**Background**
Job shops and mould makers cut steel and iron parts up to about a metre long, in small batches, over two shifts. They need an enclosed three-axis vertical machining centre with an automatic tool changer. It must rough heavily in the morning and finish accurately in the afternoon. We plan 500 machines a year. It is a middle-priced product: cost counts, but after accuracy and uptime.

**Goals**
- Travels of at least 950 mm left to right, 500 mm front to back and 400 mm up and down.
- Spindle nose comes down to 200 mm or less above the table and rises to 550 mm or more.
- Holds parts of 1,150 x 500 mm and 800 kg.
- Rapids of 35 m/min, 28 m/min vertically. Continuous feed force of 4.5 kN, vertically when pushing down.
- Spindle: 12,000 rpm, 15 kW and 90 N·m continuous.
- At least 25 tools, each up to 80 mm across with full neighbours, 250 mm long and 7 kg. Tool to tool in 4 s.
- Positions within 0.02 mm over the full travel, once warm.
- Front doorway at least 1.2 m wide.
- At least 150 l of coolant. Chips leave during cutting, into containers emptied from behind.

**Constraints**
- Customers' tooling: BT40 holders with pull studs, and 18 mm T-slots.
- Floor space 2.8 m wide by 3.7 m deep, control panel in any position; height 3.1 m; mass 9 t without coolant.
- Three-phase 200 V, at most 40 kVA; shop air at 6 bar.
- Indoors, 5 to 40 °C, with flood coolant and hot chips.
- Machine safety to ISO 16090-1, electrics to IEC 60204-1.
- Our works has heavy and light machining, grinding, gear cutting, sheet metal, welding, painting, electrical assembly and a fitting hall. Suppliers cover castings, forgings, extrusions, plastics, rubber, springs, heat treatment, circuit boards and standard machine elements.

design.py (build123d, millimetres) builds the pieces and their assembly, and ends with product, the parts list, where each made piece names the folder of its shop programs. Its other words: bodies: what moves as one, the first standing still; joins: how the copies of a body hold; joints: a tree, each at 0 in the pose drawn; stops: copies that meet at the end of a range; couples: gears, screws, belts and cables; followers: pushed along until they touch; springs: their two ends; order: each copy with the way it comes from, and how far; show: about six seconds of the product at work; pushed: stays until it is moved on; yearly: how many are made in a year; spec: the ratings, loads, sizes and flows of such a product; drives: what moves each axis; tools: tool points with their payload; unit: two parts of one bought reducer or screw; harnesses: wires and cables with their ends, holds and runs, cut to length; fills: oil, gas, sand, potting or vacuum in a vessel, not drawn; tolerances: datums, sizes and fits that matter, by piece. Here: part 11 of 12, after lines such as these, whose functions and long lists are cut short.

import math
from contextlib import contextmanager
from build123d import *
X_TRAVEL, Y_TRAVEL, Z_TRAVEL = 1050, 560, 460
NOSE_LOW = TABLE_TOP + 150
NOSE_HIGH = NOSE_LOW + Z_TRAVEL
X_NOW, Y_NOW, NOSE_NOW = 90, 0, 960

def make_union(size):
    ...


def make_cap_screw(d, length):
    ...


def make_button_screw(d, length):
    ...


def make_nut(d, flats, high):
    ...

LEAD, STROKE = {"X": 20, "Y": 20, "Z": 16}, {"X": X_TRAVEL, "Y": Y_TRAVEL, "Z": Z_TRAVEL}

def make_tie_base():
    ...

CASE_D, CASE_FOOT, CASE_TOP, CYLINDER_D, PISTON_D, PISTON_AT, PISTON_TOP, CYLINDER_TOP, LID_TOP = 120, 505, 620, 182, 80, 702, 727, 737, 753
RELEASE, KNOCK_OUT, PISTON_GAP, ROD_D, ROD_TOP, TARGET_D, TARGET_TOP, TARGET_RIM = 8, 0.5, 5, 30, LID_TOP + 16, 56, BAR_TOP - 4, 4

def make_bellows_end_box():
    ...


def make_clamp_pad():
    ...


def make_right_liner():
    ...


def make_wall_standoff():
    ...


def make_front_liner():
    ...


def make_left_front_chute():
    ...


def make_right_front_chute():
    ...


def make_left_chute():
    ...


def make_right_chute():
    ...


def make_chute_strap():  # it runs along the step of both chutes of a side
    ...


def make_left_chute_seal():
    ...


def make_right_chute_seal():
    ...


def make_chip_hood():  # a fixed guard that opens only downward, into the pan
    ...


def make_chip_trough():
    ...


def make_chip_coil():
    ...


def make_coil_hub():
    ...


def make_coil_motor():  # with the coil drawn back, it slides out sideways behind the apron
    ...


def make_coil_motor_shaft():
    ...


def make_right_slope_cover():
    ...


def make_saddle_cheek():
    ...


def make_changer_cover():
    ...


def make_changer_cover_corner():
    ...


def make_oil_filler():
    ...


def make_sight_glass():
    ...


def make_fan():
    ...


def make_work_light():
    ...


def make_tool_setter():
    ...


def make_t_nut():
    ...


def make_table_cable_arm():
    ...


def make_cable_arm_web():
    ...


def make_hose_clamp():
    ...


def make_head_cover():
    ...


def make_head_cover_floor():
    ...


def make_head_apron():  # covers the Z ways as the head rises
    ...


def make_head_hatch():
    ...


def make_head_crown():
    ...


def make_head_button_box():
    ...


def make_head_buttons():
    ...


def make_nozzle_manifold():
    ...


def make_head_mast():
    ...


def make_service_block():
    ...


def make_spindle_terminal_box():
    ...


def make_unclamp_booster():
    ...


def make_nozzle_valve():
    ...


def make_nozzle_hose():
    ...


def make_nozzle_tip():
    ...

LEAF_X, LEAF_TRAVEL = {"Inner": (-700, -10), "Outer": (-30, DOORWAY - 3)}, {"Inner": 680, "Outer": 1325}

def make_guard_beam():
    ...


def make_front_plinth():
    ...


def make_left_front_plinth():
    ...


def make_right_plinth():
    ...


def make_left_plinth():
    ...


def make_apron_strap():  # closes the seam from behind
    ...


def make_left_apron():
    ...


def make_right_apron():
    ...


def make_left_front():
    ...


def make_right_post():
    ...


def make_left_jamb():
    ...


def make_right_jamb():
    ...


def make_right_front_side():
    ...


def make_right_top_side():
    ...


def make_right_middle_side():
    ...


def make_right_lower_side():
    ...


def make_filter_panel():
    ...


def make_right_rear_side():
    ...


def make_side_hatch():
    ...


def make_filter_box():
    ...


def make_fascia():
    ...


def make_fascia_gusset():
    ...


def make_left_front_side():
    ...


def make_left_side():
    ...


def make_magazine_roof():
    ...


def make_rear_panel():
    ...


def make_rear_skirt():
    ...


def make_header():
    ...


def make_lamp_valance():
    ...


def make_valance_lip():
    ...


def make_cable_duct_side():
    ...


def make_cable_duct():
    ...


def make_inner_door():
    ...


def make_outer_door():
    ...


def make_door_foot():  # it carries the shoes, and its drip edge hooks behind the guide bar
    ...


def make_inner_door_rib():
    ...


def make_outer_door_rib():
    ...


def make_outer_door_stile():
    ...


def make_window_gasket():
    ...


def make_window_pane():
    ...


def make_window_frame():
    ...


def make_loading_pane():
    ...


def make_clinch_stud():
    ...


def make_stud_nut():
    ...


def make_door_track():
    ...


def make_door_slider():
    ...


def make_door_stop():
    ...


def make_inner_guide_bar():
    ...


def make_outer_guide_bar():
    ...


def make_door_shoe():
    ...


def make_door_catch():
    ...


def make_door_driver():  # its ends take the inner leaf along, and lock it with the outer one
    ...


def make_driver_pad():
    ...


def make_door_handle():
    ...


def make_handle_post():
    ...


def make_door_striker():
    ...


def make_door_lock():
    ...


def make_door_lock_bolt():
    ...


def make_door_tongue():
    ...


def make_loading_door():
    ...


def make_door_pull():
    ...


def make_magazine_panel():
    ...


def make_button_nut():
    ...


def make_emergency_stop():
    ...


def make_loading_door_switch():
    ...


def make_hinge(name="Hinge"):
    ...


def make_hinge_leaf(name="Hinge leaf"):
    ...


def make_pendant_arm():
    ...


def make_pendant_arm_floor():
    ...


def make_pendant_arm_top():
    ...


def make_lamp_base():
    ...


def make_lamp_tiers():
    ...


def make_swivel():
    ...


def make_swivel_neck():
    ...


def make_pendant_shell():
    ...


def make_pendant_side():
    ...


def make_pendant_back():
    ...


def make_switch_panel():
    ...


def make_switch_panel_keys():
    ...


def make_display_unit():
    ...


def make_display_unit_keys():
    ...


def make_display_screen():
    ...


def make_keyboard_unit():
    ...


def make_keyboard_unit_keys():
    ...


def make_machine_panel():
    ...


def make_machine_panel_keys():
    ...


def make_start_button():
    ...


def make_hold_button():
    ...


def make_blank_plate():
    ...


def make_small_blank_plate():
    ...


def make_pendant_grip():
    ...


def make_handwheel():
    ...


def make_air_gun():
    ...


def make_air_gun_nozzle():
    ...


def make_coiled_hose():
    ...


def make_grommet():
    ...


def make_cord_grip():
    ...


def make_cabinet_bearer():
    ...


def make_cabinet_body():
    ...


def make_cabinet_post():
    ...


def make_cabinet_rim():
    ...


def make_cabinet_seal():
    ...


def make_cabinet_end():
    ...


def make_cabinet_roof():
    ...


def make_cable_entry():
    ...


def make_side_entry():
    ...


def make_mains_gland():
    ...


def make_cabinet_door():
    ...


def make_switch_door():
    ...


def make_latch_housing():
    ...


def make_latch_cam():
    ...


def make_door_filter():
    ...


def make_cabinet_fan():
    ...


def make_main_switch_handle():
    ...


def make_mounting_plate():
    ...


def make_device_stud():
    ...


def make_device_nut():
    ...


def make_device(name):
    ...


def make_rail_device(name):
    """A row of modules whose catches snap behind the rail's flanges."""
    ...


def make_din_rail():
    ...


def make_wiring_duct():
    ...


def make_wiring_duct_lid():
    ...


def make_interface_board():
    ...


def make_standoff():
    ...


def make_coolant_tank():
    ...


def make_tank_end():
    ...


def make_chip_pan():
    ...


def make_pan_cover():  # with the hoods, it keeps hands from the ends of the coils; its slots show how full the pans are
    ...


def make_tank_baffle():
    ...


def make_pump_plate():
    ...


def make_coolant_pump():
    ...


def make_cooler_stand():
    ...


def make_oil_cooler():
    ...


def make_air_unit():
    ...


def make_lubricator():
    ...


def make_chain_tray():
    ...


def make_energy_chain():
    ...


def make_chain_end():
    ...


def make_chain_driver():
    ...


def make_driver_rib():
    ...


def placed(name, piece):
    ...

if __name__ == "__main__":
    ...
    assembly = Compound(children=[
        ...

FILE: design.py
        *placed("Right slope cover", make_right_slope_cover()),  # Right slope cover
        *placed("Table cable arm", make_table_cable_arm()),  # Table cable arm
        *placed("Cable arm web", make_cable_arm_web()),  # Cable arm web
        *placed("Hose clamp", make_hose_clamp()),  # Hose clamp
        *placed("Cap screw M6x45", make_cap_screw(6, 45)),  # Cap screw M6x45
        *placed("Right liner", make_right_liner()),  # Right liner
        *placed("Bellows end box", make_bellows_end_box()),  # Bellows end box
        *placed("Clamp pad", make_clamp_pad()),  # Clamp pad
        *placed("Wall standoff", make_wall_standoff()),  # Wall standoff
        *placed("Fan", make_fan()),  # Fan
        *placed("Changer cover", make_changer_cover()),  # Changer cover
        *placed("Changer cover corner", make_changer_cover_corner()),  # Changer cover corner
        *placed("Oil filler", make_oil_filler()),  # Oil filler
        *placed("Sight glass", make_sight_glass()),  # Sight glass
        *placed("Head apron", make_head_apron()),  # Head apron
        *placed("Saddle cheek", make_saddle_cheek()),  # Saddle cheek
        *placed("Head mast", make_head_mast()),  # Head mast
        *placed("Service block", make_service_block()),  # Service block
        *placed("Spindle terminal box", make_spindle_terminal_box()),  # Spindle terminal box
        *placed("Unclamp booster", make_unclamp_booster()),  # Unclamp booster
        *placed("Head cover", make_head_cover()),  # Head cover
        *placed("Head hatch", make_head_hatch()),  # Head hatch
        *placed("Head button box", make_head_button_box()),  # Head button box
        *placed("Head buttons", make_head_buttons()),  # Head buttons
        *placed("Head cover floor", make_head_cover_floor()),  # Head cover floor
        *placed("Nozzle manifold", make_nozzle_manifold()),  # Nozzle manifold
        *placed("Union G1_2", make_union("G1/2")),  # Union G1_2
        *placed("Nozzle valve", make_nozzle_valve()),  # Nozzle valve
        *placed("Nozzle hose", make_nozzle_hose()),  # Nozzle hose
        *placed("Nozzle tip", make_nozzle_tip()),  # Nozzle tip
        *placed("Head crown", make_head_crown()),  # Head crown
        *placed("Front liner", make_front_liner()),  # Front liner
        *placed("Left front chute", make_left_front_chute()),  # Left front chute
        *placed("Left chute", make_left_chute()),  # Left chute
        *placed("Chip trough", make_chip_trough()),  # Chip trough
        *placed("Chute strap", make_chute_strap()),  # Chute strap
        *placed("Left chute seal", make_left_chute_seal()),  # Left chute seal
        *placed("Coil motor", make_coil_motor()),  # Coil motor
        *placed("Coil motor shaft", make_coil_motor_shaft()),  # Coil motor shaft
        *placed("Right front chute", make_right_front_chute()),  # Right front chute
        *placed("Right chute", make_right_chute()),  # Right chute
        *placed("Right chute seal", make_right_chute_seal()),  # Right chute seal
        *placed("Coil hub", make_coil_hub()),  # Coil hub
        *placed("Chip coil", make_chip_coil()),  # Chip coil
        *placed("T-nut", make_t_nut()),  # T-nut
        *placed("Tool setter", make_tool_setter()),  # Tool setter
        *placed("Guard beam", make_guard_beam()),  # Guard beam
        *placed("Left plinth", make_left_plinth()),  # Left plinth
        *placed("Right plinth", make_right_plinth()),  # Right plinth
        *placed("Front plinth", make_front_plinth()),  # Front plinth
        *placed("Left front plinth", make_left_front_plinth()),  # Left front plinth
        *placed("Left apron", make_left_apron()),  # Left apron
        *placed("Apron strap", make_apron_strap()),  # Apron strap
        *placed("Right apron", make_right_apron()),  # Right apron
        *placed("Inner guide bar", make_inner_guide_bar()),  # Inner guide bar
        *placed("Outer guide bar", make_outer_guide_bar()),  # Outer guide bar
        *placed("Loading door switch", make_loading_door_switch()),  # Loading door switch
        *placed("Left front", make_left_front()),  # Left front
        *placed("Left front side", make_left_front_side()),  # Left front side
        *placed("Left jamb", make_left_jamb()),  # Left jamb
        *placed("Tie base", make_tie_base()),  # Tie base
        *placed("Left side", make_left_side()),  # Left side
        *placed("Right post", make_right_post()),  # Right post
        *placed("Right front side", make_right_front_side()),  # Right front side
        *placed("Right top side", make_right_top_side()),  # Right top side
        *placed("Right jamb", make_right_jamb()),  # Right jamb
        *placed("Side hatch", make_side_hatch()),  # Side hatch
        *placed("Door lock", make_door_lock()),  # Door lock
        *placed("Door lock bolt", make_door_lock_bolt()),  # Door lock bolt
        *placed("Right lower side", make_right_lower_side()),  # Right lower side
        *placed("Right middle side", make_right_middle_side()),  # Right middle side
        *placed("Filter panel", make_filter_panel()),  # Filter panel
        *placed("Filter box", make_filter_box()),  # Filter box
        *placed("Right rear side", make_right_rear_side()),  # Right rear side
        *placed("Fascia", make_fascia()),  # Fascia
        *placed("Header", make_header()),  # Header
        *placed("Lamp valance", make_lamp_valance()),  # Lamp valance
        *placed("Valance lip", make_valance_lip()),  # Valance lip
        *placed("Work light", make_work_light()),  # Work light
        *placed("Fascia gusset", make_fascia_gusset()),  # Fascia gusset
        *placed("Magazine roof", make_magazine_roof()),  # Magazine roof
        *placed("Rear panel", make_rear_panel()),  # Rear panel
        *placed("Rear skirt", make_rear_skirt()),  # Rear skirt
        *placed("Cable duct", make_cable_duct()),  # Cable duct
        *placed("Cable duct side", make_cable_duct_side()),  # Cable duct side
        *placed("Loading door", make_loading_door()),  # Loading door
        *placed("Stud M5x20", make_clinch_stud()),  # Stud M5x20
        *placed("Loading pane", make_loading_pane()),  # Loading pane
        *placed("Nut M5", make_stud_nut()),  # Nut M5
        *placed("Door pull", make_door_pull()),  # Door pull
        *placed("Magazine panel", make_magazine_panel()),  # Magazine panel
        *placed("Button screw M4x6", make_button_screw(4, 6)),  # Button screw M4x6
        *placed("Emergency stop", make_emergency_stop()),  # Emergency stop
        *placed("Button nut", make_button_nut()),  # Button nut
        *placed("Hinge", make_hinge()),  # Hinge
        *placed("Hinge leaf", make_hinge_leaf()),  # Hinge leaf
        *placed("Pendant arm", make_pendant_arm()),  # Pendant arm
        *placed("Pendant arm floor", make_pendant_arm_floor()),  # Pendant arm floor
        *placed("Pendant arm top", make_pendant_arm_top()),  # Pendant arm top
        *placed("Lamp base", make_lamp_base()),  # Lamp base
        *placed("Lamp tiers", make_lamp_tiers()),  # Lamp tiers
        *placed("Swivel", make_swivel()),  # Swivel
        *placed("Swivel neck", make_swivel_neck()),  # Swivel neck
        *placed("Grommet", make_grommet()),  # Grommet
        *placed("Pendant shell", make_pendant_shell()),  # Pendant shell
        *placed("Pendant side", make_pendant_side()),  # Pendant side
        *placed("Switch panel", make_switch_panel()),  # Switch panel
        *placed("Switch panel keys", make_switch_panel_keys()),  # Switch panel keys
        *placed("Button screw M4x5", make_button_screw(4, 5)),  # Button screw M4x5
        *placed("Display unit", make_display_unit()),  # Display unit
        *placed("Display unit keys", make_display_unit_keys()),  # Display unit keys
        *placed("Display screen", make_display_screen()),  # Display screen
        *placed("Keyboard unit", make_keyboard_unit()),  # Keyboard unit
        *placed("Keyboard unit keys", make_keyboard_unit_keys()),  # Keyboard unit keys
        *placed("Machine panel", make_machine_panel()),  # Machine panel
        *placed("Machine panel keys", make_machine_panel_keys()),  # Machine panel keys
        *placed("Start button", make_start_button()),  # Start button
        *placed("Hold button", make_hold_button()),  # Hold button
        *placed("Blank plate", make_blank_plate()),  # Blank plate
        *placed("Small blank plate", make_small_blank_plate()),  # Small blank plate
        *placed("Cord grip", make_cord_grip()),  # Cord grip
        *placed("Pendant grip", make_pendant_grip()),  # Pendant grip
        *placed("Handwheel", make_handwheel()),  # Handwheel
        *placed("Air gun", make_air_gun()),  # Air gun
        *placed("Air gun nozzle", make_air_gun_nozzle()),  # Air gun nozzle
        *placed("Coiled hose", make_coiled_hose()),  # Coiled hose
        *placed("Door track", make_door_track()),  # Door track
        *placed("Door stop", make_door_stop()),  # Door stop
        *placed("Button screw M5x16", make_button_screw(5, 16)),  # Button screw M5x16
        *placed("Inner door", make_inner_door()),  # Inner door
        *placed("Inner door rib", make_inner_door_rib()),  # Inner door rib
        *placed("Door catch", make_door_catch()),  # Door catch
        *placed("Window gasket", make_window_gasket()),  # Window gasket
        *placed("Window pane", make_window_pane()),  # Window pane
        *placed("Window frame", make_window_frame()),  # Window frame
        *placed("Door slider", make_door_slider()),  # Door slider
        *placed("Door foot", make_door_foot()),  # Door foot
        *placed("Door shoe", make_door_shoe()),  # Door shoe
        *placed("Outer door", make_outer_door()),  # Outer door
        *placed("Outer door rib", make_outer_door_rib()),  # Outer door rib
        *placed("Outer door stile", make_outer_door_stile()),  # Outer door stile
        *placed("Door driver", make_door_driver()),  # Door driver
        *placed("Driver pad", make_driver_pad()),  # Driver pad
        *placed("Handle post", make_handle_post()),  # Handle post
        *placed("Door handle", make_door_handle()),  # Door handle
        *placed("Cap screw M6x55", make_cap_screw(6, 55)),  # Cap screw M6x55
        *placed("Door striker", make_door_striker()),  # Door striker
        *placed("Door tongue", make_door_tongue()),  # Door tongue
        *placed("Cabinet bearer", make_cabinet_bearer()),  # Cabinet bearer
        *placed("Cabinet body", make_cabinet_body()),  # Cabinet body
        *placed("Cabinet end", make_cabinet_end()),  # Cabinet end
        *placed("Cabinet roof", make_cabinet_roof()),  # Cabinet roof
        *placed("Mounting plate", make_mounting_plate()),  # Mounting plate
        *placed("Device stud", make_device_stud()),  # Device stud
        *placed("Device nut", make_device_nut()),  # Device nut
        *placed("Standoff", make_standoff()),  # Standoff
        *placed("Cap screw M10x16", make_cap_screw(10, 16)),  # Cap screw M10x16
        *placed("Main breaker", make_device("Main breaker")),  # Main breaker
        *placed("Line reactor", make_device("Line reactor")),  # Line reactor
        *placed("Main contactor", make_device("Main contactor")),  # Main contactor
        *placed("Supply module", make_device("Supply module")),  # Supply module
        *placed("Spindle drive", make_device("Spindle drive")),  # Spindle drive
        *placed("Servo drive", make_device("Servo drive")),  # Servo drive
        *placed("Magazine drive", make_device("Magazine drive")),  # Magazine drive
        *placed("Changer inverter", make_device("Changer inverter")),  # Changer inverter
        *placed("Coil starters", make_device("Coil starters")),  # Coil starters
        *placed("Pump starters", make_device("Pump starters")),  # Pump starters
        *placed("Controller", make_device("Controller")),  # Controller
        *placed("Power supply", make_device("Power supply")),  # Power supply
        *placed("DIN rail", make_din_rail()),  # DIN rail
        *placed("Safety relay", make_rail_device("Safety relay")),  # Safety relay
        *placed("Fuse terminals", make_rail_device("Fuse terminals")),  # Fuse terminals
        *placed("Branch breakers", make_rail_device("Branch breakers")),  # Branch breakers
        *placed("Earth terminals", make_rail_device("Earth terminals")),  # Earth terminals
        *placed("Wiring duct", make_wiring_duct()),  # Wiring duct
        *placed("Interface board", make_interface_board()),  # Interface board
        *placed("Mains gland", make_mains_gland()),  # Mains gland
        *placed("Gland nut", make_nut(63, 70, 6)),  # Gland nut
        *placed("Cabinet fan", make_cabinet_fan()),  # Cabinet fan
        *placed("Side entry", make_side_entry()),  # Side entry
        *placed("Coolant tank", make_coolant_tank()),  # Coolant tank
        *placed("Tank baffle", make_tank_baffle()),  # Tank baffle
        *placed("Tank end", make_tank_end()),  # Tank end
        *placed("Pump plate", make_pump_plate()),  # Pump plate
        *placed("Chip hood", make_chip_hood()),  # Chip hood
        *placed("Pan cover", make_pan_cover()),  # Pan cover
        *placed("Chip pan", make_chip_pan()),  # Chip pan
        *placed("Coolant pump", make_coolant_pump()),  # Coolant pump
        *placed("Cooler stand", make_cooler_stand()),  # Cooler stand
        *placed("Oil cooler", make_oil_cooler()),  # Oil cooler
        *placed("Air unit", make_air_unit()),  # Air unit
        *placed("Lubricator", make_lubricator()),  # Lubricator
        *placed("Chain tray", make_chain_tray()),  # Chain tray
        *placed("Energy chain", make_energy_chain()),  # Energy chain
        *placed("Chain end", make_chain_end()),  # Chain end
        *placed("Chain driver", make_chain_driver()),  # Chain driver
        *placed("Driver rib", make_driver_rib()),  # Driver rib
        *placed("Cable entry", make_cable_entry()),  # Cable entry
        *placed("Pendant back", make_pendant_back()),  # Pendant back
        *placed("Wiring duct lid", make_wiring_duct_lid()),  # Wiring duct lid
        *placed("Cabinet post", make_cabinet_post()),  # Cabinet post
        *placed("Cabinet rim", make_cabinet_rim()),  # Cabinet rim
        *placed("Cabinet seal", make_cabinet_seal()),  # Cabinet seal
        *placed("Cabinet door", make_cabinet_door()),  # Cabinet door
        *placed("Latch housing", make_latch_housing()),  # Latch housing
        *placed("Latch cam", make_latch_cam()),  # Latch cam
        *placed("Cabinet hinge", make_hinge("Cabinet hinge")),  # Cabinet hinge
        *placed("Cabinet hinge leaf", make_hinge_leaf("Cabinet hinge leaf")),  # Cabinet hinge leaf
        *placed("Switch door", make_switch_door()),  # Switch door
        *placed("Door filter", make_door_filter()),  # Door filter
        *placed("Main switch handle", make_main_switch_handle()),  # Main switch handle
    ])


# ======================================================================== Product
def joint(name, kind, on, moves, at, axis, span=None, **more):
    return {"name": name, "type": kind, "on": on, "moves": moves, "at": list(at), "axis": list(axis), **({"range": list(span)} if span else {}), **more}


def thrust(axis, torque):
    return round(torque * 2 * math.pi * 0.9 / LEAD[axis] * 1000, -1)


def flow(of, bar, inlet, outlet, bore):
    return {"of": of, "bar": bar, "bore": bore, **{word: list(Vector(end["at"]) - Vector(end["out"]) * 3) for word, end in (("in", inlet), ("out", outlet))}}


X_SPAN, Y_SPAN, Z_SPAN = (-X_TRAVEL / 2 - X_NOW, X_TRAVEL / 2 - X_NOW), (-Y_TRAVEL / 2 - Y_NOW, Y_TRAVEL / 2 - Y_NOW), (NOSE_LOW - NOSE_NOW, NOSE_HIGH - NOSE_NOW)
SERVO_TORQUE, SERVO_PEAK, CUTTING_FORCE, TABLE_LOAD, UNCLAMP_BAR = 19, 57, 5000, 900, 50
UNCLAMP_FORCE = round(UNCLAMP_BAR / 10 * math.pi / 4 * (PISTON_D ** 2 - ROD_D ** 2), -2)
OVERRUN = LEAF_TRAVEL["Outer"] - LEAF_TRAVEL["Inner"]

product = {
    "name": "Double-column vertical machining centre",
    "yearly": 500,
